**Background**
A tourism operator wants to offer short solo flights over lakes and parks. It needs a single-seat, saucer-shaped electric aircraft that takes off and lands vertically, with the occupant under a clear canopy in the middle. Flights start from small pads at the waterside, so the craft must also survive on the water. Guests and ground crew walk up to it, and it travels between sites as freight.

**Goals**
- Carry one person of 100 kg for 15 minutes.
- Weigh no more than 350 kg empty.
- Stay controllable down to a landing after the failure of any one motor, battery or flight computer.
- Float upright with the occupant aboard, and keep calm water out of the cockpit and the batteries.
- Keep every propeller blade at least 200 mm inside the outer edge, seen from above.
- Stay on its feet when a 100 kg person boards over the edge.
- Land at up to 0.5 m/s on firm, level ground.
- Restrain the occupant in a 9 g forward stop.
- Open from outside without tools, and refuse to start while the canopy is unlocked.

**Constraints**
- Park in a bay 5.5 m square with a door 2.5 m high.
- Come apart to pass the door of a standard freight container, 2.28 m wide and 2.26 m high.
- Live outdoors, with rain, spray and sun.
- Production is 20 craft a year.
- This is a premium product: safety and appearance come before price, but tooling must suit the small volume.
- Processes and suppliers are open.

## Design

**What the brief loads onto the craft**

I expect about 423 kg empty with cables, so 523 kg at take-off, and size the structure for that. A steady 1.5 g pull is 523 × 9.81 × 1.5 = 7.7 kN. On the ground, the hard cases are a person standing at the rim and a landing at 0.5 m/s. On the water, the cockpit floor lies below the surface.

**Six ducts, two propellers in each**

Between a cockpit frame of 775 mm radius and a rim of 2,400 mm there is a ring for the rotors. Six ducts of 1,210 mm bore fill it, with their axes 1,540 mm out and so 1,540 mm apart. Propellers of 597 mm radius give 6.7 m² of disc. Four such ducts would give 4.5 m², and hover power would rise by about √1.5, or 22%.

One propeller in each duct is simpler, but it fails the motor-out case. With one motor dead and the opposite one stopped for balance, four would carry 6/4 = 1.5 times their share. With two counter-turning propellers in each duct, I stop one motor of the right hand in the opposite duct, and ten carry 12/10 = 1.2 times.

**Torque, power and energy**

I estimate 29 N m at 3,040 rpm for each rotor in hover, counting no lift from the ducts. The motor-out case needs 29 × 1.2 = 35 N m. Outrunners with 35 mm stators give 34 N m continuously, which is too little. Mine have 45 mm stators for 34 × 45/35 = 44 N m, a quarter over the need, and weigh 12 kg more in all. The controllers allow no more than that, to spare leads and cells. Each motor runs on two sealed 6005 bearings and drives its propeller directly.

Shaft power is 12 × 29 × 318 = 111 kW, or about 123 kW from the batteries. Six packs hold 6 × 103.6 V × 52 Ah = 32.3 kWh, and 15 minutes take 30.8 kWh. At 21.7 kg a pack stores 248 Wh/kg, which needs silicon-anode cells.

**A frame that carries, wedges that float**

A self-supporting shell would save a frame, but removing any section would break its load path. I use a welded 6061-T6 hexagon instead: six posts of 50.8 × 101.6 mm between two rings of 38.1 mm square rail. Arms, legs, seat and batteries all fix to it.

The hull is six 60° wedges. Their seams run through the duct centres, along the arms, so each wedge slides in between two arms and nothing has to be threaded over a motor.

Each arm is a 63.5 × 2 mm tube, held 120 mm deep in a turned socket by two M8 bolts. At 1.5 g it lifts 1,280 N. Taking the whole moment at the outer bolt holes, 650 mm from the rotor axis, gives 832 N m over 4,690 mm³, or 177 MPa. That is below the yield of about 275 MPa without help from the hull. Fatigue at these holes and at the socket's weld has still to be worked out before release. I estimate the first bending mode at 32 Hz, under the 51 Hz of hover, so the rotors pass it on the run-up.

**Skins from three press tools**

Carbon laminate would be lighter. I choose 0.76 mm 5052 sheet because the lens is symmetrical: one tool presses every outer skin, one every root skin and one every half duct. Each makes 12 pieces a craft, or 240 a year. The skins are spliced where they are only 182 mm wide, between the ducts, which keeps the blanks small. Aluminium costs me about 30 kg.

Most other metal parts are sawn, laser cut, bent, milled or turned, which needs no dedicated tools. The belly pan and the sensor pod are spun, and the rim strip is an extruded section rolled to the edge.

**Standing and boarding**

Vertical legs under the posts would put the tipping line 375 mm from the centre. A 100 kg person at the nose rim would stand 1,700 mm beyond it, and 100 × 1,700 outweighs 423 × 375. I lean three legs out by 38° to feet at 1,325 mm radius. The line moves to 662 mm, and 423 × 662 is 2.0 times 100 × 1,416.

Each 63.5 × 4 mm leg carries 1,710 N at rest. With 439 mm from foot to socket mouth, that is 72 MPa. On bare feet, a 0.5 m/s landing would multiply it by about four, to yield, if friction at the feet and flex in the frame are ignored. So a rubber buffer 60 mm high is bonded under each foot. At rest I expect the buffer to give 6 mm and the leg 3 mm, together x = 9 mm. The landing then multiplies the load by 1 + √(1 + v²/gx) = 3.0, to 216 MPa.

The frame falls short at that load. Its 5,130 N, 571 mm from a post's axis and held by two rings 678 mm apart, bend the post to 115 MPa just above the leg's gussets. That is about the yield that welding leaves, and the hole for the arm weakens the post further up. How to strengthen posts and rings has to be worked out.

In the nose wedge, two plywood ribs beside the foam spine form the way to the seat.

**Keeping the water out**

I estimate that the laden craft floats with the water 218 mm under the rim seam. A gasketed belly pan and six welded bulwarks make a tub whose edge is 150 mm under the seam, 68 mm above the water.

**Cockpit and canopy**

The acrylic dome sits on an aluminium ring hinged at the tail. Two 300 N gas springs help to lift it to 75° and hold it there, and two slotted stays stop it before the springs run out. Two turn latches with locking plungers hold it shut. Above each latch is a snap-in air vent; a rescuer pulls it out and reaches through the 120 mm hole. Sensors at the ring and both plungers block arming.

The shoulder straps are anchored to a roll bar, which two braces tie to the tail rail.

**Two wiring lanes and a ring of batteries**

Each pack feeds two motors in different ducts, and fused ties join the packs in a ring. With one pack lost, five deliver 123 kW / 5 / 103.6 V = 237 A each. Each controller draws about 99 A in hover against its 200 A rating. Its 35 mm² leads run through the hollow arm.

Three flight computers share two lanes, each with its own converter, distribution board and CAN bus. Computers, sticks, radio and controllers connect to both.

**Assembly and service**

The frame is welded and stood on its legs. Then come the arms with their motors, the floor and avionics, the bonded wedges in opposite pairs, the belly pan, packs, deck, seat and canopy. Propellers go on last. To remove a wedge, the belly pan comes off to reach its lower root bolts.

**Check against the brief**

- 15 minutes with 100 kg: missed as a usable rating. The sum leaves no reserve; plan on 12 until a thrust stand settles the power. A full 15 needs packs with 1.5 times the energy, at least 65 kg more, as their own mass raises the power by 20%. Will the buyer accept 12?
- 350 kg empty: missed, at about 423 kg. Will the buyer accept that or more? A carbon hull would save only about 30 of the 73 kg.
- One motor, battery or computer lost: to be tested. With one motor out, the ten that carry run at 35 of their 44 N m.
- Floating dry: to be tested; 68 mm of freeboard suits calm water only.
- Blades inside the edge: met, at 263 mm against the 200 mm asked.
- Boarding over the edge: met, by a factor of 2.0 at the nose rim and 1.6 at the worst point of the rim.
- Landing at 0.5 m/s: missed; on their buffers the legs stay below yield, but on paper the welded posts reach theirs.
- 9 g restraint: missed, because of the packs behind the seat. The harness and its anchors are to be tested.
- Opening from outside and the start interlock: to be tested.
- Parking bay: met, at 4,805 mm across in a bay of 5,500 mm, and 2,323 mm high under a door of 2,500 mm.
- Container: met, for a door 2,280 mm wide and 2,260 mm high; a wedge is 2,400 × 1,710 × 700 mm and goes in on edge, and the frame without arms and legs is about 1,830 mm across and, from pod to aerial, 2,030 mm high.
- Outdoor life: to be tested.
- Price and tooling: not costed.

Weak spots remain:
- On the outboard side the upper blade tips, bent up under load, stand about 60 mm above the duct lip. The 8 mm tip gap is lost there, and people must keep clear of running rotors. Grilles on both mouths of each duct must keep hands out, at a thrust loss still to be measured; their mesh, and a shape that clears those tips, have to be worked out. The model below doesn't have the grilles, the stronger frame, the bars for the packs or larger packs yet; all hold up its release, except larger packs if the buyer accepts 12 minutes.
- The packs get no forced cooling air and may warm by 32 to 49 K in a flight, so they must start cool. The flight computers must refuse to arm above the cells' limit less 49 K. With the usual limit of 60 °C that is 11 °C, so on warmer days the ground crew must first cool them with chilled air, blown in through the open canopy by a cooler supplied with the craft. Neither this arming limit nor the cooler is in the model yet, and the cooler's power has to be worked out before release.
- In a 9 g stop, the tail pack would press on its thin cover with 1.9 kN, and the packs on either side of it on theirs with half that each, enough to bulge all three. Bars bolted to the frame must hold them back; how these reach the posts past the packs' leads has to be worked out.
- The two foam blocks in a wedge displace only 3.2 litres, so flotation depends on tight skins. One holed wedge loses about 45 litres, 1.1 m from the centre. By my estimate the craft then sinks 9 mm and heels by 1.3°, which lowers the tub's edge there by about 30 of its 68 mm, so it stays upright and dry in calm water. Two holed neighbours would put that edge under water and flood the cockpit.

design.py (build123d, millimetres) builds the pieces and their assembly, and ends with product, the parts list, where each made piece names the folder of its shop programs. Its other words: bodies: what moves as one, the first standing still; joins: how the copies of a body hold; joints: a tree, each at 0 in the pose drawn; after: joints that move first; holds_by: the pair that keeps a setting, or hand, or load; stops: copies that meet at the end of a range; loops: pins that close a linkage; cables: drawn only; order: each copy with the way it comes from, and how far; show: about six seconds of the product at work; along: threaded on before the wire is fixed; carries: the load of its use; yearly: how many are made in a year; spec: the ratings, loads, sizes and flows of such a product; drives: what moves each axis; tools: tool points with their payload; balances: it walks, flies, swims or balances. Part 1 of 4:

FILE: design.py
"""Single-seat saucer eVTOL: six floating wedges round a welded hexagon frame, with a coaxial pair of propellers in each of six ducts."""

import math
from functools import cache

from build123d import *


# Heights are measured from the plane of the rim seam. The nose points to -y and duct 1 lies on +x.
SKIN, PAN, WALL, SHEET, PANEL, SHELF, GUSSET, PLATE, SLAB, BLOCK = 0.76, 0.91, 1.21, 1.52, 1.9, 2.28, 3.04, 4.76, 6.35, 9.53  # stock gauges
BOND = 0.1  # glue line
EDGE_BREAK, EDGE_ROUND = 0.2, 0.3  # brushed onto the cut edges of large panels where a hand can meet them
CLEAR = {3: 3.4, 4: 4.5, 5: 5.5, 6: 6.6, 8: 9, 10: 11}  # holes for screws
WIDE_HOLE = 7.5  # for M6 into a bonded or welded part
PITCH = {3: 0.5, 4: 0.7, 5: 0.8, 6: 1, 8: 1.25, 10: 1.5, 12: 1.5, 22: 1.5}

RIM_Z = 928  # rim seam over the ground
HULL_R, HULL_H = 2400, 366
SECTORS, SECTOR, SEAM = 6, 60, 1  # count, degrees, half the gap between wedges
DUCT_AT, THROAT_R, LIP_R = 1540, 605, 100
MOUTH_AT, MOUTH_R, LAP = DUCT_AT + 12, 685, 18  # where the skins end on the duct lips
NECK = 1334  # each skin is spliced between the ducts so that its blank fits the sheet
ARM_NOTCH_D, LEG_NOTCH_D, LEG_NOTCH_Z = 70, 70, -325
RIM_WEB, RIM_DEEP, RIM_ARC = 1, 4.2, 59.95
RIM_HALF = [(2.5, 5), (1.5, 7), (0.1, 7), (0.1, RIM_WEB), (-0.9, RIM_WEB), (-1.3, 7), (-2.7, 14), (-RIM_DEEP, 14), (-3, RIM_WEB)]
RIM_SECTION = RIM_HALF + [(r, -z) for r, z in reversed(RIM_HALF)]
DRAIN_AT, BUNG_HOLE, BUNG_D = 2170, 70, 90
BILGE_AT, BILGE_BEARING, BILGE_HOLE, BILGE_D = 880, 7, 20, 28  # a plug at the lowest place of each wedge that the belly pan leaves free
WINDOW_AT, WINDOW_W, WINDOW_T, WINDOW_R, WINDOW_ARC = 2310, 36, 2, 4900, 1.75
WINDOW_SLOT, WINDOW_CORNER, RADAR_SPACER, NOSE_RADAR = (22, 60), 8, (22, 58, 6), (40, 70, 22)
LAMP_AT, LAMP, LAMP_LEAD_Y = 1000, (280, 50, 34), -17
END_RIB_T, SPINE_T, SPINE_END, SPINE_CAP = 2, 12, 2100, 40
STRAP, STRAP_DEEP = (40, 140), 1  # behind each splice
SPINE_BAYS = ((740, 1000), (1040, 1300), (1370, 1560), (1600, 1790))  # lightening holes
FLOAT, FLOAT_AT = (200, 50, 160), 1950  # reserve buoyancy in the wedges, which breathe high above the water
WALK_Y, WALK_T, WALK_END = 63, 6, 2200  # two ribs make the middle of the nose wedge the way to the seat
WALK_BAYS = ((750, 990), (1060, 1290), (1370, 1560), (1620, 1800), (1850, 2000), (2040, 2160))
CLEAT_H, LIMBER = 18, (30, 24)  # glue land on the root wall; the ribs' notches for it and for bilge water

# Frame: six posts between two hexagons of rails
FRAME_H, TUBE_WALL, TUBE_CORNER = 358, 2.4, 3  # half its height; its box sections
POST_AT, POST_DEEP, POST_WIDE, POST_WALL, POST_CORNER, RAIL = 750, 50.8, 101.6, 3.2, 4, 38.1
COS, SIN = math.cos(math.radians(SECTOR / 2)), math.sin(math.radians(SECTOR / 2))
POST_IN, POST_OUT = POST_AT - POST_DEEP / 2, POST_AT + POST_DEEP / 2
RAIL_AT, RAIL_HALF = POST_AT * COS + POST_WIDE / 2 * SIN, POST_AT * SIN - POST_WIDE / 2 * COS
RAIL_IN, RAIL_OUT, RAIL_Z = RAIL_AT - RAIL / 2, RAIL_AT + RAIL / 2, FRAME_H - RAIL / 2
ROOT_BOLT_Y, ROOT_BOLT_Z = 275, 332
SLEEVE_D, SLEEVE_WALL, SLEEVE_HOLE = 15.875, 3.2, 16  # the root bolts clamp through these
BOSS_THREAD, BOSS_DRILLED, BOSS_WAY = 22, 26, 26  # solid bosses of the same size take the seat screws
DECK_SCREW_Y, BELLY_SCREW_Y, BEAM_X, STEP_Y = (150, -150), range(-305, 306, 122), 240, -350
BULWARK_X, BULWARK_H = RAIL_OUT - TUBE_CORNER - WALL, 170  # afloat and laden, the water stands 68 under its edge
RIVET_NUT = {6: (9, 13, 14, 6.5, 7.2), 8: (11, 16, 16.5, 8, 9)}  # hole, head, length under the head, thread, bore of the neck
RIVET_HEAD, LONG_GRIP = 1.5, 2.5  # a nut for sheet of 3 to 5.5 is this much longer

# Root wall of each wedge
ROOT_X, WELL = RAIL_OUT + RIVET_HEAD, 62  # its face; the room that it leaves beside each seam for post and sockets
ROOT_FLANGE, ROOT_FLANGE_TURN = 28, 7.5  # glue flange on the duct wall
ROOT_CORNER, ROOT_CORNER_R = (834, 243), 97  # under the duct lip
HATCH_AT, BREATHER_AT, GROMMET_HOLE = (130, 150), (-100, 270), 12
FITTING_LEG, FITTING_T, FITTING_W = 31.75, 3.2, 44  # stock angle behind each root bolt
FITTING_SLOPE, FITTING_LEAN = 2.7, 1  # degrees that the skin falls there, outward and sideways
CLEAT_HALF = ROOT_BOLT_Y - FITTING_W / 2 - 1

# Arms. With motors and controllers their first bending mode lies at 32 Hz, under the rotors' 44 to 61 Hz in flight
ARM_D, ARM_WALL, ARM_ROOT, ARM_BOLTS = 63.5, 2, 793, (820, 890)  # drawn tube
LEAD_HOLE_AT, LEAD_HOLE_D, VENT_D, ARM_DRAIN_AT = 1020, 36, 8, 1250
SOCKET_FROM, SOCKET_D, SOCKET_NECK, SOCKET_WAY, SOCKET_BORE = 716, 71, 66, 57.15, ARM_D + 0.6
SPOT_D, SPOT_AT = 18, 34.3  # flats for the bolts' heads and nuts
DC_LEAD, PHASE_LEAD, SIGNAL_LEAD, THIN_LEAD = 11, 8, 4, 3  # 35 mm2; 16 mm2; 6 x 0.25 mm2, or 2 x 1 mm2 for the supplies and the key; 4 x 0.25 mm2
IN_ARM, LEAD_SPREAD, SIGNAL_IN_ARM, ARM_SEAL_L, SQUEEZE = 10, 8, 20, 15, 1.5  # where the leads lie in the arm; the seal round them
SOCKET_TO = ARM_ROOT + 120  # as deep as the boring bar reaches
SLIP, LEAD_IN = 0.3, 1  # play and chamfer of what is pushed together by hand
TIP_R, TIP_H = THROAT_R - RIVET_HEAD - BOND / 2, 80
TIP_ARC, TIP_SCREWS = 13, (8, 11.5)  # degrees each side of the arm
ARM_END = DUCT_AT + math.sqrt((TIP_R - GUSSET) ** 2 - (ARM_D / 2) ** 2)

# Motors, their clamps and their controllers
CLAMP_L, CLAMP_W, CLAMP_H, CLAMP_CORNER = 186, 100, 39, 6
CLAMP_DECK, CLAMP_RIB, PINCH = 6, 15, 0.5  # each half stays this far short of the arm's axis
CLAMP_SCREW_X, CLAMP_SCREW_Y, CLAMP_THREAD, CLAMP_DRILLED = (CLAMP_L - CLAMP_RIB) / 2, 41, 17, 21
DOWEL_D, DOWEL_L, DOWEL_HOLE = 6, 12, 6.1  # pressed into each clamp; its hole in the arm centres the rotor in the duct and sets it upright
DOWEL_SEAT = 5.98  # reamed P7, a press fit for the ISO 2338 m6 dowel
MOTOR_D, MOTOR_H, MOTOR_PCD, MOTOR_PILOT = 175, 77, 80, 40
MOTOR_BASE, MOTOR_BASE_D, BARREL_D = 12, 100, 56
STATOR_D, STATOR_Z, STATOR_H, STATOR_SLOTS = 160, 18, 45, 36
MAGNETS, MAGNET_D, AIR_GAP = 42, 168, 0.6
MOTOR_VENTS, BELL_VENT_AT, BELL_VENT_D, BELL_WEB = 8, 58, 34, 5
BEARING, BEARING_RACE, BEARING_Z = (25, 47, 12), 32, (8, 52)  # 6005
ESC_AT, ESC, ESC_FLANGE, ESC_SCREW_X, ESC_SCREW_Y = 1210, (160, 78, 42), 3, 65, 46
ESC_GROOVES, ESC_FIN_PITCH = 15, 10
SADDLE_T, SADDLE_W, SADDLE_H = BLOCK, 106, 37
LASER_CORNER = 2

# Propellers
PROP_R, PROP_PITCH = 597, 559
HUB_D, HUB_H, HUB_PCD, HUB_SPIGOT, HUB_THREAD = 70, 24, 40, 20, 12
CONING = 5  # the blades are drawn bent up, as under load
BLADE = [(28, 38, 16), (90, 54, 13), (160, 92, 11), (260, 98, 9), (380, 82, 7), (490, 62, 5), (560, 44, 4), (PROP_R, 20, 2)]  # radius, chord, thickness
BLADE_ROOT_TWIST = {28: 0, 90: 15}
BLADE_HEADINGS = (20, 100, 75, 160, 10, 95, 135, 50, 148, 65, 40, 125)

# Legs
FOOT_AT, FOOT_D, FOOT_BUFFER = 1325, 100, 60  # the last is the height of the rubber under each foot
LEG_LEAN, LEG_D, LEG_WALL = 38, 63.5, 4
LEG_REACH = (FOOT_AT - POST_OUT) / math.sin(math.radians(LEG_LEAN))  # along the leg, from the post to the top of the buffer
LEG_Z = LEG_REACH * math.cos(math.radians(LEG_LEAN)) + FOOT_BUFFER - RIM_Z
LEG_END = LEG_REACH - PLATE / math.cos(math.radians(LEG_LEAN))
LEG_TOP, LEG_BOLT = 45, 130
LEG_SOCKET_L, LEG_SOCKET_D, LEG_SOCKET_WALL = 180, 69.85, 2.8
LEG_GUSSET, GUSSET_CORNER = [(0, 70), (15, 70), (125, -115), (90, -150), (0, -185)], 10

# Batteries and floor
PACK, PACK_PLUG_Z, PACK_PLUG, PLUG_FACE = (135, 400, 240), 110, 22, (112, 70)
PACK_VENT_AT, PACK_VENT_D, PACK_VENT_L, PACK_VENT_HOLE, PACK_VENT_SEAL = (605, 150), 32, 48, 36, (54, 30, 6)  # each pack vents down through the belly pan
TRAY_Z, TRAY_IN, TRAY_LIP, TRAY_PLAY = RAIL - FRAME_H, 506, 30, 2
TONGUE_W, TONGUE_CORNER, TRAY_WINDOW, TRAY_WINDOW_Y = 380, 8, (70, 150), 100
FLOOR_Z = TRAY_Z + SHEET
FLOOR_TOP, FLOOR_FLAT, FLOOR_CORNER, FLOOR_SCREW = FLOOR_Z + SHELF, 544, 600, (525, 150)
FLOOR_WINDOW, FLOOR_HOLE_AT, FLOOR_HOLE = (330, 400), 420, 170  # under the avionics tray and behind the seat
COVER_X, COVER_FOOT, COVER_SCREW_Z, COVER_EDGE = 550, 513, -50, 16
COVER_HALF, COVER_NECK, COVER_SQUARE = 285, 235, 12  # it tapers, but for a square run beside each bend
COVER_HOLE, COVER_SLOT, COVER_SLOT_Z, CHANNELS, CHANNEL_PITCH = 10, (40, 44), 80, 6, 60  # slots face the pack's cooling channels
PACK_AT = BULWARK_X - PACK[0] / 2
PAD, PAD_FITTED, PAD_CORNER = (100, 380, 6), 4.2, 10

# Seat and sticks
SEAT_Z, SEAT_FRONT, SEAT_HALF, SEAT_LIP, RECLINE = -180, -220, 248, 30, 10  # 1000 from the cushion to the dome
HOOP_D, HOOP_WALL, HOOP_Y, HOOP_KNEE, HOOP_RISE, TUBE_BEND, TRESTLE_Y = 31.75, 3, 220, -220, 765, 64, (-190, 60)
RUNNER_W, SEAT_BOLTS = 56, (-240, 315)
RUNNER_TOP = FLOOR_TOP + SLAB
TRESTLE_H = SEAT_Z - PANEL - HOOP_D / 2 - RUNNER_TOP
SHOULDER_X, SHOULDER_Z = 105, 680  # the shoulder straps' anchors, measured up the seat back
CUSHION, SQUAB, HEADREST, HEADREST_Z = (440, 390, 50), (340, 45, 580), (150, 45, 180), 880
SHELL_HOLE, SHELL_HOLE_PITCH, SHELL_HOLES = 70, 100, (3, 5)
BELT_W, BELT_T, BELT_END, LAP_EYE, LAP_ANGLE, LAP_L = 48, 2, 18, (60, 34), 48, 230  # the lap belt pulls down over the pelvis
LAP_TAB = [(-15, 0), (110, 0), (110, 20), (80, 54), (-15, 54)]
BRACE_W, BRACE_NOTCH, BRACE_GRIP = 44, 33.2, 2
STICK_X, STICK_Z, STICK_REACH = BEAM_X + HOOP_D, 20, 95
STICK_POST_L = STICK_Z - PLATE - RUNNER_TOP
STICK_PLATE = [(-30, 40), (-30, -128), (104, -128), (104, -46), (30, 10), (30, 40)]
SWITCH_AT, GUARD_D, GUARD_WALL, GUARD_H = (60, -85), 76.2, 2, 44  # stop button and key stand in guards beside the sticks
STICK_HOLE, STICK_SCREW, STICK_PIVOT, STICK_BODY = 36, 26, 12, 30

# Avionics and console
AVIONICS, AVIONICS_Y, AVIONICS_WINDOW, AVIONICS_CORNER = (400, 380), 30, (80, 110), 15
DAMPER, DAMPER_PLATE, DAMPER_STUD, DAMPER_GRID = 10, 1, 10, (370, 350)
BOARD, BOARD_HOLES, BOARD_HOLE, BOARD_X, STANDOFF = (150, 110, 1.6), (140, 100), 3.2, 58, 10
PLUGS = {"pack": (6, 20, 40), "lift": (6, 20, 22), "device": (14, 9, 2), "supply": (5, 20, -44)}  # rows of plugs on the board: count, pitch, y
COMPUTER, CONVERTER, BACKUP, RADIO, RADAR = (80, 50, 25), (120, 60, 32), (150, 65, 45), (100, 60, 25), (110, 80, 30)
EAR, EAR_T, MODULE_SOCKET = 12, 2, 8
CONSOLE_T, CONSOLE_W, CONSOLE_EDGE, CONSOLE_SLOPE, CONSOLE_L, CONSOLE_LAP, HAND_CORNER = 2.66, 480, -595, 50, 180, 12, 20
DISPLAY, DISPLAY_SCREWS, DISPLAY_WAY = (190, 125, 16), 75, 24  # VESA 75
SWITCH_HOLE, KEY_NOTCH = 22.5, (3.2, 13)  # IEC 60947-5-1 panel hole
INLET_X, INLET_FLANGE, INLET_SCREWS, INLET_D, INLET_DEEP, INLET_CAP = 132, (60, 60, 4), 48, 44, 40, (48, 22)
FORWARD_RADAR_Y, RADAR_LEAD_Y = -655, -615
NUT_PANEL, STOP_DEEP, KEY_DEEP = 2, 47, 45
FAN_X, FAN, FAN_DEEP, FAN_SCREWS, FAN_FLANGE, FAN_BORE, FAN_HUB, FAN_LEADS = 200, 60, 25, 50, 4, 57, 31, 42
GRILLE_SLOT, GRILLE_PITCH, GRILLE_SLOTS = (42, 5), 8, 5
CLIP, CLIPS_ON_FLOOR, CLIPS_ON_TUB = (14, 44, 12), (380, 500), (-230, -110)

# Deck and belly pan. The sealant in the seam between the deck's halves is not drawn
DECK_R, HATCH_R, DECK_GAP, PAN_RIM, PAN_BEND = 850, 650, 0.5, 10.5, 5
TRIM_ARC, PAN_DRAIN_AT, GASKET_W, GASKET_T = 58, 810, 9, 2.4
DECK_WASHER, SEALING_RING = (18, 6.4, 1.6), (12, 8.2, 1)  # outside, bore, thickness
DECK_TOP = FRAME_H + SHEET
SKIRT_SEAL, DECK_SEAL_H, PAN_SEAL_H = (2 * DECK_R - 10, 2 * DECK_R - 26), 18, 20  # against spray; what passes at the seams drains from the pan

# Canopy
DOME_R, DOME_BASE, DOME_T = 810, 762, 3
DOME_DROP = math.sqrt(DOME_R**2 - DOME_BASE**2)  # its centre under its base
RING_IN, RING_OUT, SEAL_GAP = 735, 785, 6
CANOPY_SEAL = (2 * RING_OUT - 10, 2 * RING_OUT - 30, 10)
STIFFENER_H, STIFFENER_ARC = 35, 60  # on the ring's inner edge; degrees each side of the tail
AIR_VENT_D, AIR_VENT_UP = 120, 28  # fresh air and hand holes over the latches; degrees up from the dome's centre
AIR_VENT_DEEP, AIR_VENT_WALL, AIR_SLOT, AIR_SLOTS, AIR_VENT_GRIP = 20, 1.2, (36, 7), 7, (5, 64, 22)
PULL_AT, PULL_HANGS_AT, PULL_W, PULL_DROP = 745, 630, 25, 330  # straps that shut the canopy from the seat
RING_Z = DECK_TOP + SEAL_GAP
RING_TOP = RING_Z + PLATE

# Hinges, gas springs and latches
HINGE_X, HINGE_Y, HINGE_RISE, OPENS = 130, 800, 11, 75
HINGE_LUG_T, BUSH_D, PIN_D, BUSH_FLANGE, HINGE_PLAY = 7.94, 12, 10, 1, 0.05
HINGE_Z = RING_TOP + HINGE_RISE
HINGE_FOOT, HINGE_CHEEK, HINGE_SCREWS = (56, 24, 6), 16, (28, 46)
HINGE_FOOT_H = HINGE_Z - DECK_TOP + PIN_D
OUTRIGGER_W, OUTRIGGER_END, OUTRIGGER_SLOT, OUTRIGGER_CORNER = 280, HINGE_Y + 14, (130, 60), 12
STRUT_X, STRUT_Y, STRUT_RISE, STUD, STUD_THREAD = 284, 644, 15, 11, 12.5
STRUT_L, STRUT_STROKE, STRUT_BODY, STRUT_SHANK, STRUT_SPARE, STRUT_LEAN = 485, 200, 242, 20, 4, 37
STAY_OFF, STAY_W, STAY_PLAY, PIN_HOLE = 36, 26, 0.3, 8.2
STRUT_SLOT, STRUT_SLOT_Y = (50, 120, 10), RAIL_IN - 64
HINGE_EAR, STRUT_WEB = (60, 80), (150, 112)
YOKE_BEND, YOKE_EYE, YOKE_TOP, YOKE_BOTTOM, YOKE_ROOTS = 7.5, 18, FRAME_H - 2, FRAME_H - 50, (30, 50)
LATCH_AT, LATCH, LATCH_CORNER, LATCH_RAMP, LATCH_RAMP_ANGLE = 705, (94, 36), 5, 4, 25
LATCH_SPACER, SPACER_BORE, LATCH_PLATE, WAVE_WASHER, WAVE_HIGH = (24, 12.95), 10.2, (66, 90), (16, 10.2, 0.2), 0.8
LOCK_AT, LOCK_SLOT, LATCH_TURN, LATCH_OVERRUN = 34, 14.4, 90, 2  # an index plunger locks each latch shut and open; its slot in the deck ends the turn
LOCK_D, LOCK_THREAD, LOCK_PIN, LOCK_TRAVEL, LOCK_HEX, LOCK_KNOB, LOCK_SHIM = 12, 20, 6, 6, (14, 7), (25, 24), (18, 12.1, 1)
LOCK_SENSOR, LOCK_SENSOR_IN = (6.5, 18), 3
INTERLOCK_AT, INTERLOCK_BEARING = RING_IN + 8, 22

# Mast and belly pod
MAST_Y, MAST_D, MAST_WALL, MAST_SEAT, MAST_TOP = 490, 15.875, 1.2, 760, 1310
MAST_GRIP, MAST_FOOT = 30, (24, 12, 80)  # radii and height of the foot's cone
AERIAL_D, AERIAL_H = 38, 115
POD_Y, POD_H, POD_BEND = 540, 268, 6
POD_TOP_R, POD_WAIST_R, POD_R, POD_RIM_R = 120, 163, 185, 210
POD_LEAD_AT, POD_LEAD_D, POD_PORT_D, GLAND_HOLE = 615, 5, 8, 12.2
POD_BOLT_R, RADOME_T, RADOME_SCREW_R = 85, 3, 200

UP, DOWN = (Align.CENTER, Align.CENTER, Align.MIN), (Align.CENTER, Align.CENTER, Align.MAX)
EAST, NORTH = (Align.MIN, Align.CENTER, Align.CENTER), (Align.CENTER, Align.MIN, Align.CENTER)
SIDES = (1, -1)
FLIP, ALONG_X, ALONG_Y = Rot(X=180), Rot(Y=90), Rot(X=-90)


def polar(radius, degrees):
    return radius * math.cos(math.radians(degrees)), radius * math.sin(math.radians(degrees))


def on_belly(radius):
    """A place on the underside of a wedge's centre line, with z pointing out of the hull."""
    z = -HULL_H * math.sqrt(1 - (radius / HULL_R) ** 2)
    return Pos(radius, 0, z) * Rot(Y=math.degrees(math.atan2(radius / HULL_R**2, z / HULL_H**2)))


def corners(length, width):
    return [Pos(a * length / 2, b * width / 2) for a in SIDES for b in SIDES]


def circle_of(radius, count, start=0):
    return [Pos(*polar(radius, start + 360 * k / count)) for k in range(count)]


def ears(size):
    return [Pos(s * (size[0] + EAR) / 2, 0) for s in SIDES]


SEAMS = [Rot(Z=SECTOR * k) for k in range(SECTORS)]
FACES = [Rot(Z=SECTOR * (k + 0.5)) for k in range(SECTORS)]
TAIL, NOSE = 1, 4
LEG_LINE = Pos(POST_OUT, 0, LEG_Z) * Rot(Y=90 - LEG_LEAN)  # x runs down the leg
TIP_HOLES = [Pos(DUCT_AT, 0) * Rot(Z=a) * Pos(THROAT_R - BOND / 2, 0) * Rot(Y=-90) for a in TIP_SCREWS]
TIP_PLATE_HOLES = [(0, VENT_D), *[(s * a, WIDE_HOLE) for a in TIP_SCREWS for s in SIDES]]  # bearing, diameter
ROOT_BOLTS = [Pos(0, a * ROOT_BOLT_Y, b * ROOT_BOLT_Z) * Rot(Y=-90) for b in SIDES for a in SIDES]
FITTING_HOLE = -on_belly(math.hypot(ROOT_X + WALL, ROOT_BOLT_Y)).position.Z - SKIN - BOND - ROOT_BOLT_Z  # from its heel
ROOT_FITTINGS = [Pos(ROOT_X + WALL, s * ROOT_BOLT_Y, -ROOT_BOLT_Z) * Rot(X=s * FITTING_LEAN) * Pos(Z=-FITTING_HOLE) for s in SIDES]
COVER_SCREWS = [Pos(0, s * FLOOR_SCREW[1], COVER_SCREW_Z) * Rot(Y=-90) for s in SIDES]
TRAY_NUTS = [Pos(FLOOR_SCREW[0], s * FLOOR_SCREW[1]) for s in SIDES]
DECK_SCREWS, BELLY_SCREWS = ([face * Pos(RAIL_AT, y) for face in FACES for y in row] for row in (DECK_SCREW_Y, BELLY_SCREW_Y))
SEAT_SCREWS = [Pos(s * BEAM_X, y) for s in SIDES for y in SEAT_BOLTS]
FOOT_SCREWS = [Pos(s * (HINGE_X - x), HINGE_Y) for s in SIDES for x in HINGE_SCREWS]
LATCHES = [seam * Pos(LATCH_AT, 0) for seam in SEAMS[NOSE:]]
LAMP_LEAD, WINDOW_BACK = on_belly(LAMP_AT) * Pos(0, LAMP_LEAD_Y), on_belly(WINDOW_AT) * Pos(Z=-RADAR_SPACER[2])
AIR_VENTS = [Pos(Z=-DOME_DROP) * seam * Rot(Y=90 - AIR_VENT_UP) * Pos(Z=math.sqrt(DOME_R**2 - (AIR_VENT_D / 2) ** 2)) for seam in SEAMS[NOSE:]]
SPLICE = on_belly(NECK) * Pos(Z=-STRAP_DEEP - SKIN)
BILGE = Rot(Z=BILGE_BEARING) * on_belly(BILGE_AT)
PACK_VENTS = [face * Pos(*PACK_VENT_AT) for face in FACES]
LOCK, LOCK_HOLES = Pos(-LOCK_AT, 0), circle_of(LOCK_AT, 4)[1:]
POD_BOLTS = circle_of(POD_BOLT_R, 4, 45)
POD_LEADS = circle_of(POD_LEAD_AT, SECTORS)[TAIL : TAIL + 2]
POD_PORTS = [Rot(Z=a) * Pos(POD_WAIST_R, 0, POD_H / 2) * Rot(Y=90 + math.degrees(math.atan2(POD_R - POD_TOP_R, POD_H))) for a in (0, 180)]
SEAT_BACK = Pos(0, HOOP_Y, HOOP_KNEE) * Rot(X=-RECLINE) * Pos(0, -HOOP_D / 2 - PANEL)  # on the back's front face, z up along it
HARNESS_BAR = SEAT_BACK * Pos(0, PANEL + HOOP_D + RAIL / 2, SHOULDER_Z - RAIL / 2)
SHOULDER_BOLTS = [Pos(s * SHOULDER_X, 0, RAIL / 2) for s in SIDES]
LAP_X = BEAM_X + HOOP_D / 2 + SLAB
LAP_LINE = Pos(0, HOOP_Y + LAP_EYE[0], RUNNER_TOP + LAP_EYE[1]) * Rot(X=-LAP_ANGLE)  # the belt runs along -y
LAP_ANCHORS = [LAP_LINE * Pos(s * LAP_X, 0) * Rot(Y=90 * s) for s in SIDES]
BRACE_ROOT = Vector(BEAM_X, HOOP_Y + (DECK_TOP + PLATE / 2 - HOOP_KNEE) * math.tan(math.radians(RECLINE)))
BRACE_RUN = Vector(DECK_SCREW_Y[0], RAIL_AT) - BRACE_ROOT
DASH = Pos(0, CONSOLE_EDGE, CONSOLE_T / 2) * Rot(X=-CONSOLE_SLOPE) * Pos(0, CONSOLE_L / 2, CONSOLE_T / 2)
BOARDS = [Pos(s * BOARD_X, 0) * Rot(Z=90) for s in SIDES]  # lanes A and B
COMPUTERS = [Pos(x, -140) for x in (-115, 0, 115)]
CONVERTERS = [Pos(s * 150, 0) * Rot(Z=90) for s in SIDES]
BACKUP_AT, RADIO_AT = Pos(-80, 135), Pos(100, 135)
MODULES = [*[(at, COMPUTER) for at in COMPUTERS], *[(at, CONVERTER) for at in CONVERTERS], (BACKUP_AT, BACKUP), (RADIO_AT, RADIO)]
MODULE_SCREWS = [at * ear for at, size in MODULES for ear in ears(size)]
BOARD_SCREWS = [at * hole for at in BOARDS for hole in corners(*BOARD_HOLES)]
HINGE, STRUT_TOP = Vector(0, HINGE_Y, HINGE_Z), Vector(0, STRUT_Y, RING_TOP + STRUT_RISE)
STRUT_FOOT = HINGE + (STRUT_TOP - HINGE).rotate(Axis.X, -OPENS) - Vector(0, *polar(STRUT_L - STRUT_SPARE, 90 - STRUT_LEAN))
STAY_TOP, STAY_FOOT = STRUT_TOP - (0, STAY_OFF, 0), STRUT_FOOT + (0, *polar(STAY_OFF, 180 - STRUT_LEAN))
STAY_SHUT, STAY_OPEN = STAY_FOOT - STAY_TOP, STAY_FOOT - HINGE - (STAY_TOP - HINGE).rotate(Axis.X, -OPENS)


def plug_at(row, k):
    count, pitch, y = PLUGS[row]
    return (k - (count - 1) / 2) * pitch, y


def folded(points, thickness, radius=None):
    """The section of a bent sheet from the corners of its middle line. The inside radius is one thickness unless given."""
    with BuildSketch() as section:
        for side in (Side.LEFT, Side.RIGHT):
            with BuildLine():
                FilletPolyline(*points, radius=(radius or thickness) + thickness / 2)
                offset(amount=thickness / 2, side=side)
            make_face()
    return section.sketch


def turned(*profile):
    """A body of revolution about z from its (radius, z) corners."""
    with BuildPart() as body:
        with BuildSketch(Plane.XZ):
            Polygon(*profile, align=None)
        revolve(axis=Axis.Z)
    return body.part


def ring(outer, inner, height):
    with BuildPart() as body:
        with BuildSketch():
            Circle(outer / 2)
            Circle(inner / 2, mode=Mode.SUBTRACT)
        extrude(amount=height)
    return body.part


# ---------------------------------------------------------------- wedges


def lens_section(inset):
    """The upper half of the hull's radial section, this far under its outer face."""
    turns = [math.radians(a) for a in range(0, 79, 3)]
    normals = [Vector(HULL_H * math.cos(a), HULL_R * math.sin(a)).normalized() for a in turns]
    points = [Vector(HULL_R * math.cos(a), HULL_H * math.sin(a)) - n * inset for a, n in zip(turns, normals)]
    ends = [Vector(-HULL_R * math.sin(a), HULL_H * math.cos(a)) for a in (turns[0], turns[-1])]
    with BuildSketch() as section:
        with BuildLine():
            add(Edge.make_spline(points, ends, parameters=turns, scale=False))
            Polyline(points[-1], (points[-1].X, 0), points[0])
        make_face()
    return section.sketch


@cache
def hull(inset, ducts=(-SECTOR / 2, SECTOR / 2)):
    """The upper half of the hull round one wedge, this far under its outer face, with the ducts and their rounded lips."""
    throat = THROAT_R - SKIN - BOND + inset
    with BuildPart() as body:
        with BuildSketch(Plane.XZ.rotated((0, 0, -SECTOR - 5))):
            add(lens_section(inset))
        revolve(axis=Axis.Z, revolution_arc=2 * SECTOR + 10)
        for bearing in ducts:
            centre = polar(DUCT_AT, bearing)
            with Locations(centre):
                Cylinder(throat, 3 * HULL_H, rotation=(0, 0, bearing + (90 if bearing > 0 else -90)), mode=Mode.SUBTRACT)
            fillet([e for e in body.edges().filter_by(GeomType.BSPLINE) if abs(math.dist(tuple(e @ 0.5)[:2], centre) - throat) < 0.1], LIP_R - inset)
    return body.part


def wedge_plan(start, end, margin, grow=0):
    """A wedge seen from above, from start to end along its centre line and this margin off the seams, less the duct mouths."""
    with BuildSketch() as plan:
        Polygon(*[(x, s * (x * SIN - margin + grow) / COS) for x, s in ((start - grow, -1), (end + grow, -1), (end + grow, 1), (start - grow, 1))], align=None)
        with Locations(*[polar(MOUTH_AT, s * SECTOR / 2) for s in SIDES]):
            Circle(MOUTH_R - grow, mode=Mode.SUBTRACT)
    return plan.faces().sort_by(SortBy.AREA)[-1]


OUTER_PLAN, ROOT_PLAN = (NECK + BOND, HULL_R + 20, SEAM), (ROOT_X, NECK - BOND, WELL)


def trimmed_edges(pressing, way):
    """The edges round that side of a pressing which looks this way."""
    side = [f for f in pressing.faces() if f.area > SKIN * f.outer_wire().length and f.normal_at().dot(way) > 0]
    edges = [e for f in side for e in f.outer_wire().edges()]
    return ShapeList(e for e in edges if edges.count(e) == 1)


def at_mouth(edge):
    return any(abs(math.dist(tuple(edge @ 0.5)[:2], polar(MOUTH_AT, s * SECTOR / 2)) - MOUTH_R) < BOND for s in SIDES)


def at_seam(edge):
    """Seams, splices and notches are the short edges; the long ones lie in laps and grooves, or under the deck."""
    return edge.length < HULL_H


def pressed_skin(plan, foot=0):
    with BuildPart() as skin:
        extrude(wedge_plan(*plan).moved(Pos(Z=foot)), HULL_H, dir=(0, 0, 1))
        add(hull(0), mode=Mode.INTERSECT)
        add(hull(SKIN), mode=Mode.SUBTRACT)
        chamfer(trimmed_edges(skin, Axis.Z.direction).filter_by(at_mouth), EDGE_BREAK)
        fillet(trimmed_edges(skin, Axis.Z.direction).filter_by(at_seam), EDGE_ROUND)
    return skin.part


@cache
def make_upper_skin():
    return pressed_skin(OUTER_PLAN, RIM_WEB + BOND)


@cache
def make_lower_skin():
    with BuildPart() as skin:
        add(make_upper_skin())
        with Locations(FLIP * on_belly(DRAIN_AT)):
            Cylinder(BUNG_HOLE / 2, 20, mode=Mode.SUBTRACT)
    return skin.part


def make_nose_lower_skin():
    with BuildPart() as skin:
        add(make_lower_skin())
        with BuildSketch(), Locations((WINDOW_AT, 0)):
            RectangleRounded(*WINDOW_SLOT, WINDOW_CORNER)
        extrude(amount=HULL_H, mode=Mode.SUBTRACT)
    return skin.part


@cache
def make_root_skin():
    return pressed_skin(ROOT_PLAN)


@cache
def make_bilge_skin():
    with BuildPart() as skin:
        add(make_root_skin())
        with Locations(FLIP * BILGE):
            Cylinder(BILGE_HOLE / 2, 20, mode=Mode.SUBTRACT)
    return skin.part


def make_lamp_skin():
    with BuildPart() as skin:
        add(make_bilge_skin())
        with Locations(FLIP * LAMP_LEAD):
            Cylinder(VENT_D / 2, 20, mode=Mode.SUBTRACT)
    return skin.part


@cache
def pressed_duct():
    with BuildPart() as duct:
        with Locations((MOUTH_AT, 0)):
            Cylinder(MOUTH_R + LAP, HULL_H, align=UP)
        split(bisect_by=Plane.ZX.offset(SEAM))
        add(hull(SKIN + BOND, (0,)), mode=Mode.INTERSECT)
        add(hull(2 * SKIN + BOND, (0,)), mode=Mode.SUBTRACT)
        mirror(about=Plane.XY)
        with Locations(Pos(DUCT_AT - THROAT_R, 0) * ALONG_X):
            Cylinder(ARM_NOTCH_D / 2, 40, mode=Mode.SUBTRACT)
        with Locations(*TIP_HOLES):
            Cylinder(RIVET_NUT[6][0] / 2, 10, mode=Mode.SUBTRACT)
    return duct.part


@cache
def make_half_duct():
    with BuildPart() as duct:
        add(pressed_duct())
        fillet(trimmed_edges(duct, -Axis.Y.direction).filter_by(at_seam), EDGE_ROUND)
    return duct.part


@cache
def make_left_leg_duct():
    with BuildPart() as duct:
        add(pressed_duct())
        with BuildSketch(Plane.YZ):
            SlotCenterPoint((0, -HULL_H), (0, LEG_NOTCH_Z), LEG_NOTCH_D)
        extrude(amount=DUCT_AT, mode=Mode.SUBTRACT)
        fillet(trimmed_edges(duct, -Axis.Y.direction).filter_by(at_seam), EDGE_ROUND)
    return duct.part


def make_right_leg_duct():
    with BuildPart() as duct:
        mirror(make_left_leg_duct(), about=Plane.XY)
    return duct.part


def make_rim_strip():
    """An H section: both skins are bonded into its grooves."""
    with BuildPart() as strip:
        with BuildSketch(Plane.XZ), Locations((HULL_R, 0)):
            Polygon(*RIM_SECTION, align=None)
        revolve(axis=Axis.Z, revolution_arc=RIM_ARC)
    return strip.part


def make_root_wall():
    """Closes the wedge toward the frame. Its wings pass the posts and end in flanges on the duct walls."""
    reach, wing = THROAT_R + SKIN + BOND + WALL / 2, WELL + WALL / 2
    cos, sin = polar(1, ROOT_FLANGE_TURN)
    heel = Vector(DUCT_AT - (reach - wing * sin) / cos, wing)
    half = [p.rotate(Axis.Z, -SECTOR / 2) for p in (heel + Vector(sin, cos) * ROOT_FLANGE, heel)]
    half.append(Vector(ROOT_X + WALL / 2, (wing - (ROOT_X + WALL / 2) * SIN) / COS))
    with BuildPart() as wall:
        extrude(folded([*half, (ROOT_X + WALL / 2, 0)], WALL), HULL_H, dir=(0, 0, 1))
        add(hull(SKIN + 3 * BOND, ()), mode=Mode.INTERSECT)
        with BuildSketch(Plane.XZ.rotated((0, 0, -SECTOR / 2))), Locations(ROOT_CORNER):
            Rectangle(2 * LIP_R, 2 * LIP_R, align=Align.MIN)
            Circle(ROOT_CORNER_R, mode=Mode.SUBTRACT)
        extrude(amount=-2 * WELL, mode=Mode.SUBTRACT)
        mirror(about=Plane.XZ)
        mirror(about=Plane.XY)
        with Locations((ROOT_X, 0)), Locations(*ROOT_BOLTS, *COVER_SCREWS):
            Cylinder(RIVET_NUT[8][0] / 2, 10, mode=Mode.SUBTRACT)
        for at, d in ((HATCH_AT, BUNG_HOLE), (BREATHER_AT, GROMMET_HOLE)):
            with Locations(Pos(ROOT_X, *at) * ALONG_X):
                Cylinder(d / 2, 10, mode=Mode.SUBTRACT)
    return wall.part


def make_end_rib():
    """Closes the wedge at the seam, between duct and rim."""
    with BuildPart() as rib:
        with Locations((DUCT_AT, SEAM)):
            Box(HULL_R - DUCT_AT - RIM_DEEP - SLIP, END_RIB_T, HULL_H, align=Align.MIN)
        add(hull(2 * SKIN + 2 * BOND, (0,)), mode=Mode.INTERSECT)
        mirror(about=Plane.XY)
    return rib.part


def make_root_cleat():
    """Bonded along the root wall's upper or lower edge, between the fittings, it gives the skin a glue land."""
    back = ROOT_X + WALL + SPINE_T
    crown, end = (-on_belly(math.hypot(back, y)).position.Z - SKIN - BOND / 2 for y in (0, CLEAT_HALF))
    with BuildPart() as cleat:
        with BuildSketch():
            with BuildLine():
                top = ThreePointArc((CLEAT_HALF, end), (0, crown), (-CLEAT_HALF, end))
                Polyline(top @ 1, (-CLEAT_HALF, crown - CLEAT_H), (CLEAT_HALF, crown - CLEAT_H), top @ 0)
            make_face()
        extrude(amount=SPINE_T)
    return cleat.part


def make_root_fitting():
    """Leads a root bolt's pull into the skin: the rivet nut clamps one leg to the root wall, and the other is bonded to the skin. The origin is on its heel."""
    with BuildPart() as fitting:
        with BuildSketch(Plane.XZ):
            Rectangle(FITTING_LEG, FITTING_T, align=Align.MIN)
            Rectangle(FITTING_T, FITTING_LEG, align=Align.MIN)
        extrude(amount=FITTING_W / 2, both=True)
        split(bisect_by=Plane.XY.rotated((0, -FITTING_SLOPE, 0)))
        with Locations(Pos(Z=FITTING_HOLE) * ALONG_X):
            Hole(RIVET_NUT[8][0] / 2)
    return fitting.part


def wedge_rib(aside, thickness, end, bays):
    """An upright rib that fits the skins this far from the wedge's centre line."""
    root, plane = ROOT_X + WALL, Plane.XZ.offset(aside)
    upper_half = plane.to_local_coords(section(hull(SKIN + BOND, ()), plane)) if aside else lens_section(SKIN + BOND)
    with BuildPart() as rib:
        with BuildSketch():
            add(upper_half)
            with Locations((root, -on_belly(root).position.Z)):
                Rectangle(2 * LIMBER[0], 2 * LIMBER[1], mode=Mode.SUBTRACT)
            mirror(about=Plane.XZ)
            with Locations((root, 0)):
                Rectangle(end - root, 3 * HULL_H, align=EAST[:2], mode=Mode.INTERSECT)
        extrude(amount=thickness)
        with BuildSketch():
            for start, stop in bays:
                with Locations(((start + stop) / 2, 0)):
                    RectangleRounded(stop - start, 2 * (-on_belly(stop).position.Z - SPINE_CAP), min(2 * SPINE_CAP, 0.45 * (stop - start)))
        extrude(amount=thickness, mode=Mode.SUBTRACT)
        with Locations(*[Rot(X=90 * s) * SPLICE for s in SIDES]):
            Box(STRAP[0] + 2, STRAP[1], SPINE_CAP, align=UP, mode=Mode.SUBTRACT)
    return rib.part


def make_spine_rib():
    """Backs the skins and their splice along the wedge's centre line."""
    return wedge_rib(0, SPINE_T, SPINE_END, SPINE_BAYS)


def make_walkway_rib():
    """Marine plywood, sealed with epoxy. A boarding foot stands on two of these and the spine rib."""
    return wedge_rib(WALK_Y, WALK_T, WALK_END, WALK_BAYS)


def make_splice_strap():
    with BuildPart() as strap:
        with BuildSketch():
            RectangleRounded(*STRAP, LASER_CORNER)
        extrude(amount=SKIN)
    return strap.part


def make_buoyancy_block():
    with BuildPart() as block:
        Box(*FLOAT)
    return block.part


def make_sensor_window():
    """A strip curved to the nose and bonded over its slot. The origin is the centre of the curve."""
    with BuildPart() as window:
        with BuildSketch(Plane.XZ.rotated((0, 0, -WINDOW_ARC))), Locations((WINDOW_R + WINDOW_T / 2, 0)):
            Rectangle(WINDOW_T, WINDOW_W)
        revolve(axis=Axis.Z, revolution_arc=2 * WINDOW_ARC)
    return window.part


def make_radar_spacer():
    """Bonded behind the window; passes the skin and carries the obstacle radar."""
    with BuildPart() as spacer:
        with BuildSketch():
            RectangleRounded(*RADAR_SPACER[:2], WINDOW_CORNER)
        extrude(amount=RADAR_SPACER[2])
    return spacer.part


def make_bung(hole, d):
    """Snaps into a sheet that lies under z = 0."""
    r = hole / 2
    return turned((0, 3), (d / 2 - 1, 3), (d / 2, 0), (r, 0), (r, -1), (r + 1.5, -1), (r, -4), (0, -4))


def make_belly_lamp():
    with BuildPart() as lamp:
        Box(*LAMP, align=UP)
        fillet(lamp.edges().filter_by(Axis.Z), 20)
        fillet(lamp.edges().group_by(Axis.Z)[-1], 8)
    return lamp.part


def make_sensor(size):
    with BuildPart() as sensor:
        Box(*size, align=UP)
        fillet(sensor.edges().filter_by(Axis.Z), 2)
    return sensor.part


# ---------------------------------------------------------------- frame and legs


def box_section(width, height, wall=TUBE_WALL, corner=TUBE_CORNER):
    with BuildSketch() as section:
        RectangleRounded(width, height, corner)
        RectangleRounded(width - 2 * wall, height - 2 * wall, corner - wall, mode=Mode.SUBTRACT)
    return section.sketch


def make_post():
    with BuildPart() as post:
        extrude(box_section(POST_DEEP, POST_WIDE, POST_WALL, POST_CORNER), FRAME_H, both=True)
        with Locations(ALONG_X):
            Cylinder((SOCKET_NECK + SLIP) / 2, 2 * POST_DEEP, mode=Mode.SUBTRACT)
    return post.part


def make_rail(rivet_nuts):
    with BuildPart() as rail:
        with BuildSketch(Plane.XZ):
            add(box_section(RAIL, RAIL))
        extrude(amount=RAIL_HALF + RAIL, both=True)
        for s in SIDES:
            split(bisect_by=Plane((0, s * RAIL_HALF, 0), z_dir=(SIN, -s * COS, 0)))
            with Locations(Pos(0, s * ROOT_BOLT_Y, ROOT_BOLT_Z - RAIL_Z) * ALONG_X):
                Hole(SLEEVE_HOLE / 2)
        with Locations(*[(0, y) for y in rivet_nuts]):
            Cylinder(RIVET_NUT[6][0] / 2, RAIL, align=UP, mode=Mode.SUBTRACT)
    return rail.part


def make_rail_sleeve():
    return ring(SLEEVE_D, SLEEVE_D - 2 * SLEEVE_WALL, RAIL)


def make_bulwark():
    """Welded to a lower rail and its two posts; with the belly pan, six of these keep the water from packs and cockpit."""
    with BuildPart() as bulwark:
        with BuildSketch():
            Rectangle(2 * (RAIL_HALF + (BULWARK_X - RAIL_AT) * SIN / COS), BULWARK_H, align=NORTH[:2])
        extrude(amount=WALL)
    return bulwark.part


def make_latch_plate():
    """Welded inside the top of a post; the origin is on the latch's axis."""
    with BuildPart() as plate:
        with BuildSketch() as outline:
            with Locations((POST_IN - LATCH_AT, 0)):
                Rectangle(*LATCH_PLATE, align=(Align.MAX, Align.CENTER))
            fillet(outline.vertices().group_by(Axis.X)[0], HAND_CORNER)
        extrude(amount=BLOCK)
        Hole(8 / 2)  # M8
        with Locations(*LOCK_HOLES):
            Hole(CLEAR[6] / 2)
    return plate.part


def make_floor_beam():
    with BuildPart() as beam:
        with BuildSketch(Plane.XZ):
            add(box_section(RAIL, RAIL))
        extrude(amount=RAIL_IN, both=True)
        with Locations(*[(0, y) for y in SEAT_BOLTS]):
            Hole(SLEEVE_HOLE / 2)
    return beam.part


def make_seat_boss():
    """Welded into both walls of a floor beam; its top, on z = 0, is flush with the floor."""
    with BuildPart() as boss:
        Cylinder(SLEEVE_D / 2, RAIL + SHELF, align=DOWN)
        Hole(8 / 2, BOSS_THREAD)  # M8
        Hole(6.8 / 2, BOSS_DRILLED)
    return boss.part


def make_step_beam():
    """Between the floor beams, where the occupant steps in."""
    with BuildPart() as beam:
        extrude(box_section(RAIL, RAIL), BEAM_X - RAIL / 2, both=True)
    return beam.part


def make_arm_socket():
    """z = 0 is the shoulder that seats on the post."""
    with BuildPart() as socket:
        Cylinder(SOCKET_D / 2, SOCKET_TO - POST_OUT, align=UP)
        Cylinder(SOCKET_NECK / 2, POST_OUT - SOCKET_FROM, align=DOWN)
        Hole(SOCKET_WAY / 2)
        with Locations((0, 0, ARM_ROOT - POST_OUT)):
            Cylinder(SOCKET_BORE / 2, SOCKET_TO - ARM_ROOT, align=UP, mode=Mode.SUBTRACT)
        ends = socket.edges().filter_by(GeomType.CIRCLE).group_by(Axis.Z)
        chamfer(ends[0] + ends[-1], LEAD_IN)
        with Locations(*[Pos(Z=x - POST_OUT) * ALONG_X for x in ARM_BOLTS]):
            Hole(CLEAR[8] / 2)
            with Locations(Pos(Z=SPOT_AT), FLIP * Pos(Z=SPOT_AT)):
                Cylinder(SPOT_D / 2, SPOT_D, align=UP, mode=Mode.SUBTRACT)
    return socket.part


def make_leg_socket():
    with BuildPart() as socket:
        with BuildSketch(Plane.YZ):
            Circle(LEG_SOCKET_D / 2)
            Circle(LEG_SOCKET_D / 2 - LEG_SOCKET_WALL, mode=Mode.SUBTRACT)
        extrude(amount=LEG_SOCKET_L, both=True)
        split(bisect_by=Plane.XY.rotated((0, LEG_LEAN, 0)))
        with Locations(Pos(LEG_BOLT, 0) * ALONG_Y):
            Hole(CLEAR[10] / 2)
    return socket.part


def make_leg_gusset():
    with BuildPart() as gusset:
        with BuildSketch() as outline:
            Polygon(*reversed(LEG_GUSSET), align=None)
            fillet(outline.vertices().sort_by(Axis.X)[2:], GUSSET_CORNER)
            with Locations(polar(LEG_BOLT, LEG_LEAN - 90)):
                Circle(CLEAR[10] / 2, mode=Mode.SUBTRACT)
        extrude(amount=GUSSET)
    return gusset.part


def make_leg():
    with BuildPart() as leg:
        with BuildSketch(Plane.YZ.offset(LEG_TOP)):
            Circle(LEG_D / 2)
            Circle(LEG_D / 2 - LEG_WALL, mode=Mode.SUBTRACT)
        extrude(amount=LEG_REACH)
        split(bisect_by=Plane(Pos(LEG_END, 0) * Rot(Y=LEG_LEAN - 90)))
        with Locations(Pos(LEG_BOLT, 0) * ALONG_Y):
            Hole(CLEAR[10] / 2)
    return leg.part


def make_foot():
    return ring(FOOT_D, VENT_D, PLATE)  # the hole drains the leg


def make_outrigger():
    """Welded behind the tail rail; carries the canopy hinges."""
    with BuildPart() as plate:
        with BuildSketch() as outline:
            with Locations((0, RAIL_OUT)):
                Rectangle(OUTRIGGER_W, OUTRIGGER_END - RAIL_OUT, align=NORTH[:2])
            fillet(outline.vertices().group_by(Axis.Y)[-1], OUTRIGGER_CORNER)
            with Locations((0, (RAIL_OUT + HINGE_Y) / 2)):
                SlotOverall(*OUTRIGGER_SLOT, mode=Mode.SUBTRACT)
        extrude(amount=SLAB)
        with Locations(*FOOT_SCREWS):
            Hole(6 / 2)  # M6
    return plate.part


# ---------------------------------------------------------------- lift units


def make_arm():
    with BuildPart() as arm:
        with BuildSketch(Plane.YZ.offset(ARM_ROOT)):
            Circle(ARM_D / 2)
            Circle(ARM_D / 2 - ARM_WALL, mode=Mode.SUBTRACT)
        extrude(amount=ARM_END - ARM_ROOT)
        with Locations(*[(x, 0) for x in ARM_BOLTS]):
            Hole(CLEAR[8] / 2)
        with Locations((DUCT_AT + CLAMP_SCREW_X, 0)):
            Hole(DOWEL_HOLE / 2)
        with Locations((ARM_DRAIN_AT, 0)):
            Cylinder(VENT_D / 2, ARM_D, align=DOWN, mode=Mode.SUBTRACT)
        with Locations(Pos(LEAD_HOLE_AT, 0) * ALONG_Y):  # on the neutral axis
            Hole(LEAD_HOLE_D / 2)
    return arm.part


def make_arm_grommet():
    with BuildPart() as edging:
        Cylinder(LEAD_HOLE_D / 2 + 3, ARM_D, align=UP)
        with Locations(ALONG_X):
            Cylinder(ARM_D / 2, ARM_D, mode=Mode.SUBTRACT)
        Cylinder(LEAD_HOLE_D / 2, ARM_D, align=UP)
        with Locations(ALONG_X):
            Cylinder(ARM_D / 2 + 1.5, ARM_D, mode=Mode.INTERSECT)
            Cylinder(ARM_D / 2 - ARM_WALL - 1, ARM_D, mode=Mode.SUBTRACT)
        Hole(LEAD_HOLE_D / 2 - 1.5)
    return edging.part


def make_arm_seal():
    """Squeezed into the socket's neck round the leads; keeps the duct's spray out of the tub."""
    with BuildPart() as seal:
        Cylinder(SOCKET_WAY / 2 + SQUEEZE, ARM_SEAL_L, align=UP)
        chamfer(seal.edges().group_by(Axis.Z)[-1], SQUEEZE + LEAD_IN)
        with Locations(*corners(2 * LEAD_SPREAD, 2 * IN_ARM)):
            Hole(DC_LEAD / 2)
        with GridLocations(0, 2 * SIGNAL_IN_ARM, 1, 2):
            Hole(SIGNAL_LEAD / 2)
    return seal.part

def make_tip_plate():
    """Curved to the duct wall; ties two wedges to the end of the arm. The origin is on the rotor axis."""
    with BuildPart() as plate:
        with BuildSketch(Plane.XZ.rotated((0, 0, -TIP_ARC))), Locations((TIP_R - GUSSET / 2, 0)):
            Rectangle(GUSSET, TIP_H)
        revolve(axis=Axis.Z, revolution_arc=2 * TIP_ARC)
        for angle, d in TIP_PLATE_HOLES:
            with Locations(Rot(Z=angle) * Pos(TIP_R, 0) * ALONG_X):
                Hole(d / 2, 10)
    return plate.part


def make_motor_clamp():
    """Two of these, one turned over, pinch the arm. The origin is on the arm's axis."""
    with BuildPart() as clamp:
        with BuildSketch(Plane.XY.offset(PINCH)):
            RectangleRounded(CLAMP_L, CLAMP_W, CLAMP_CORNER)
        extrude(amount=CLAMP_H - PINCH)
        Box(CLAMP_L - 2 * CLAMP_RIB, CLAMP_W, CLAMP_H - CLAMP_DECK, align=UP, mode=Mode.SUBTRACT)
        with Locations(ALONG_X):
            Hole(ARM_D / 2)
        Hole(MOTOR_PILOT / 2)
        with Locations((CLAMP_SCREW_X, 0)):
            Hole(DOWEL_SEAT / 2)
        with Locations(*circle_of(MOTOR_PCD / 2, 4, 45), *[(s * CLAMP_SCREW_X, CLAMP_SCREW_Y) for s in SIDES]):
            Hole(CLEAR[6] / 2)
        with Locations(*[(s * CLAMP_SCREW_X, -CLAMP_SCREW_Y, PINCH) for s in SIDES]):
            Cylinder(6 / 2, CLAMP_THREAD, align=UP, mode=Mode.SUBTRACT)  # M6
            Cylinder(5 / 2, CLAMP_DRILLED, align=UP, mode=Mode.SUBTRACT)
    return clamp.part


def make_motor_base():
    bore, outer, width = BEARING
    with BuildPart() as base:
        Cylinder(MOTOR_BASE_D / 2, MOTOR_BASE, align=UP)
        Cylinder(BARREL_D / 2, BEARING_Z[1] + width, align=UP)
        Cylinder(MOTOR_PILOT / 2 - 0.05, 3, align=DOWN)
        chamfer(base.edges().group_by(Axis.Z)[0], 0.5)
        with Locations((0, 0, 1)):
            Cylinder(outer / 2 - 3, MOTOR_H, align=UP, mode=Mode.SUBTRACT)
        with Locations(*[(0, 0, z) for z in BEARING_Z]):
            Cylinder(outer / 2, width, align=UP, mode=Mode.SUBTRACT)
        with Locations(*circle_of(MOTOR_PCD / 2, 4, 45)):
            Hole(6 / 2)  # M6
    return base.part


def make_motor_stator():
    with BuildPart() as stator:
        with BuildSketch(Plane.XY.offset(STATOR_Z)):
            Circle(STATOR_D / 2)
            Circle(BARREL_D / 2, mode=Mode.SUBTRACT)
            with PolarLocations(STATOR_D / 2, STATOR_SLOTS):
                Rectangle(30, 2.5, mode=Mode.SUBTRACT)
            with PolarLocations(MOTOR_PCD / 2, MOTOR_VENTS):  # cooling air
                Circle(9, mode=Mode.SUBTRACT)
        extrude(amount=STATOR_H)
    return stator.part


def make_motor_bell():
    shoulder = BEARING_Z[1] + BEARING[2]
    with BuildPart() as bell:
        with Locations((0, 0, MOTOR_H)):
            Cylinder(MOTOR_D / 2, MOTOR_H - STATOR_Z - STATOR_H, align=DOWN)
        chamfer(bell.edges().group_by(Axis.Z)[-1], 4)
        Cylinder(MAGNET_D / 2, MOTOR_H - BELL_WEB, align=UP, mode=Mode.SUBTRACT)
        with Locations((0, 0, MOTOR_H)):
            Cylinder(BARREL_D / 2 - 1, HUB_THREAD, align=DOWN)
            Cylinder(BEARING_RACE / 2 - 1, MOTOR_H - shoulder, align=DOWN)
            Cylinder(BEARING[0] / 2, MOTOR_H - 2, align=DOWN)  # shaft
            Cylinder(HUB_SPIGOT / 2 - 0.03, 10, align=UP)
        chamfer(bell.edges().group_by(Axis.Z)[-1], 1)
        with PolarLocations(BELL_VENT_AT, MOTOR_VENTS):  # cooling air and drain
            Hole(BELL_VENT_D / 2)
        with Locations(*circle_of(HUB_PCD / 2, 4, 45)):
            Hole(6 / 2)  # M6
    return bell.part


def make_motor_flux_ring():
    """The steel rim of the bell, which closes the field behind the magnets. Its seat on the bell is not drawn"""
    return ring(MOTOR_D, MAGNET_D, STATOR_H)


def make_motor_magnets():
    with BuildPart() as magnets:
        with BuildSketch(Plane.XY.offset(STATOR_Z)):
            Circle(MAGNET_D / 2)
            Circle(STATOR_D / 2 + AIR_GAP, mode=Mode.SUBTRACT)
            with PolarLocations(STATOR_D / 2, MAGNETS):
                Rectangle(6, 1.5, mode=Mode.SUBTRACT)
        extrude(amount=STATOR_H)
    return magnets.part


def aerofoil(chord, thickness):
    """The nose points to +x."""
    outline = [(-0.6, 0.03), (-0.3, 0.36), (0.05, 0.6), (0.3, 0.42), (0.4, 0), (0.3, -0.33), (0.05, -0.4), (-0.3, -0.25), (-0.6, -0.07)]
    with BuildSketch() as section:
        with BuildLine():
            back = add(Edge.make_spline([Vector(x * chord, y * thickness) for x, y in outline], parameters=list(range(len(outline))))).edge()
            Line(back @ 1, back @ 0)
        make_face()
    return section.sketch


@cache
def make_propeller_ccw():
    with BuildPart() as blade:
        for radius, chord, thickness in BLADE:
            twist = BLADE_ROOT_TWIST.get(radius, math.degrees(math.atan(PROP_PITCH / (2 * math.pi * radius))))
            rise = radius * math.tan(math.radians(CONING)) * (radius not in BLADE_ROOT_TWIST)
            with BuildSketch(Plane.YZ.offset(radius)), Locations(Pos(0, rise) * Rot(Z=twist)):
                add(aerofoil(chord, thickness))
        loft()
    with BuildPart() as propeller:
        Cylinder(HUB_D / 2 + 3, HUB_H, rotation=(0, 0, 90))
        with PolarLocations(0, 2):
            add(blade.part)
        Hole(HUB_SPIGOT / 2)
        with Locations(*circle_of(HUB_PCD / 2, 4, 45)):
            Hole(CLEAR[6] / 2)
    return propeller.part


def make_propeller_cw():
    with BuildPart() as propeller:
        mirror(make_propeller_ccw(), about=Plane.XZ)
    return propeller.part


def make_hub_plate():
    with BuildPart() as plate:
        Cylinder(HUB_D / 2, PLATE, align=UP)
        Hole(HUB_SPIGOT / 2)
        with Locations(*circle_of(HUB_PCD / 2, 4, 45)):
            Hole(CLEAR[6] / 2)
    return plate.part


def make_controller():
    """A potted speed controller; its fins stand upright in the duct's flow."""
    length, width, height = ESC
    with BuildPart() as case:
        Box(length, SADDLE_W, ESC_FLANGE, align=UP)
        Box(*ESC, align=UP)
        with Locations((0, 0, height)), GridLocations(ESC_FIN_PITCH, 0, ESC_GROOVES, 1):
            Box(7, width, 12, align=DOWN, mode=Mode.SUBTRACT)
        with Locations(*corners(2 * ESC_SCREW_X, 2 * ESC_SCREW_Y)):
            Hole(CLEAR[5] / 2)
    return case.part


def make_saddle():
    with BuildPart() as saddle:
        with BuildSketch():
            with Locations((0, PINCH)):
                RectangleRounded(SADDLE_W, SADDLE_H - PINCH, LASER_CORNER, align=NORTH[:2])
            Circle(ARM_D / 2, mode=Mode.SUBTRACT)
        extrude(amount=SADDLE_T)
        with Locations(*[Pos(s * ESC_SCREW_Y, 0, SADDLE_T / 2) * ALONG_Y for s in SIDES]):
            Hole(CLEAR[5] / 2)
    return saddle.part


# ---------------------------------------------------------------- batteries and cockpit


def make_pack_tray():
    half = PACK[1] / 2 + TRAY_PLAY + SHEET / 2
    with BuildPart() as tray:
        with BuildSketch(Plane.YZ.offset(PACK_AT)):
            add(folded([(-half, TRAY_LIP), (-half, SHEET / 2), (half, SHEET / 2), (half, TRAY_LIP)], SHEET))
        extrude(amount=PACK[0] / 2, both=True)
        with BuildSketch(), Locations((TRAY_IN, 0)):  # tongue under the floor
            RectangleRounded(PACK_AT - TRAY_IN, TONGUE_W, TONGUE_CORNER, align=EAST[:2])
        extrude(amount=SHEET)
        with BuildSketch(), Locations(*[(PACK_VENT_AT[0], s * TRAY_WINDOW_Y) for s in SIDES]):
            RectangleRounded(*TRAY_WINDOW, TONGUE_CORNER)
        extrude(amount=SHEET, mode=Mode.SUBTRACT)
        with Locations(*TRAY_NUTS):
            Hole(CLINCH[5][0] / 2)
    return tray.part


def make_battery_pack():
    deep, wide, high = PACK
    with BuildPart() as pack:
        Box(*PACK, align=UP)
        fillet(pack.edges().filter_by(Axis.Z), 8)
        with Locations((0, 0, high / 2)), GridLocations(deep, CHANNEL_PITCH, 2, CHANNELS):  # cooling channels
            Box(6, COVER_SLOT[0], high - 40, mode=Mode.SUBTRACT)
        with Locations((0, 0, PACK_PLUG_Z)):  # keyed power and signal plugs at each end
            Box(PLUG_FACE[0], wide + 2 * PACK_PLUG, PLUG_FACE[1])
        with Locations((PACK_VENT_AT[0] - PACK_AT, PACK_VENT_AT[1], -PACK_VENT_L)):  # vent pipe, shut by a burst disc
            Cylinder(PACK_VENT_D / 2, PACK_VENT_L, align=UP)
            chamfer(pack.edges().group_by(Axis.Z)[0], LEAD_IN)
            Cylinder(PACK_VENT_D / 2 - 2, PACK_VENT_L, align=UP, mode=Mode.SUBTRACT)
    return pack.part
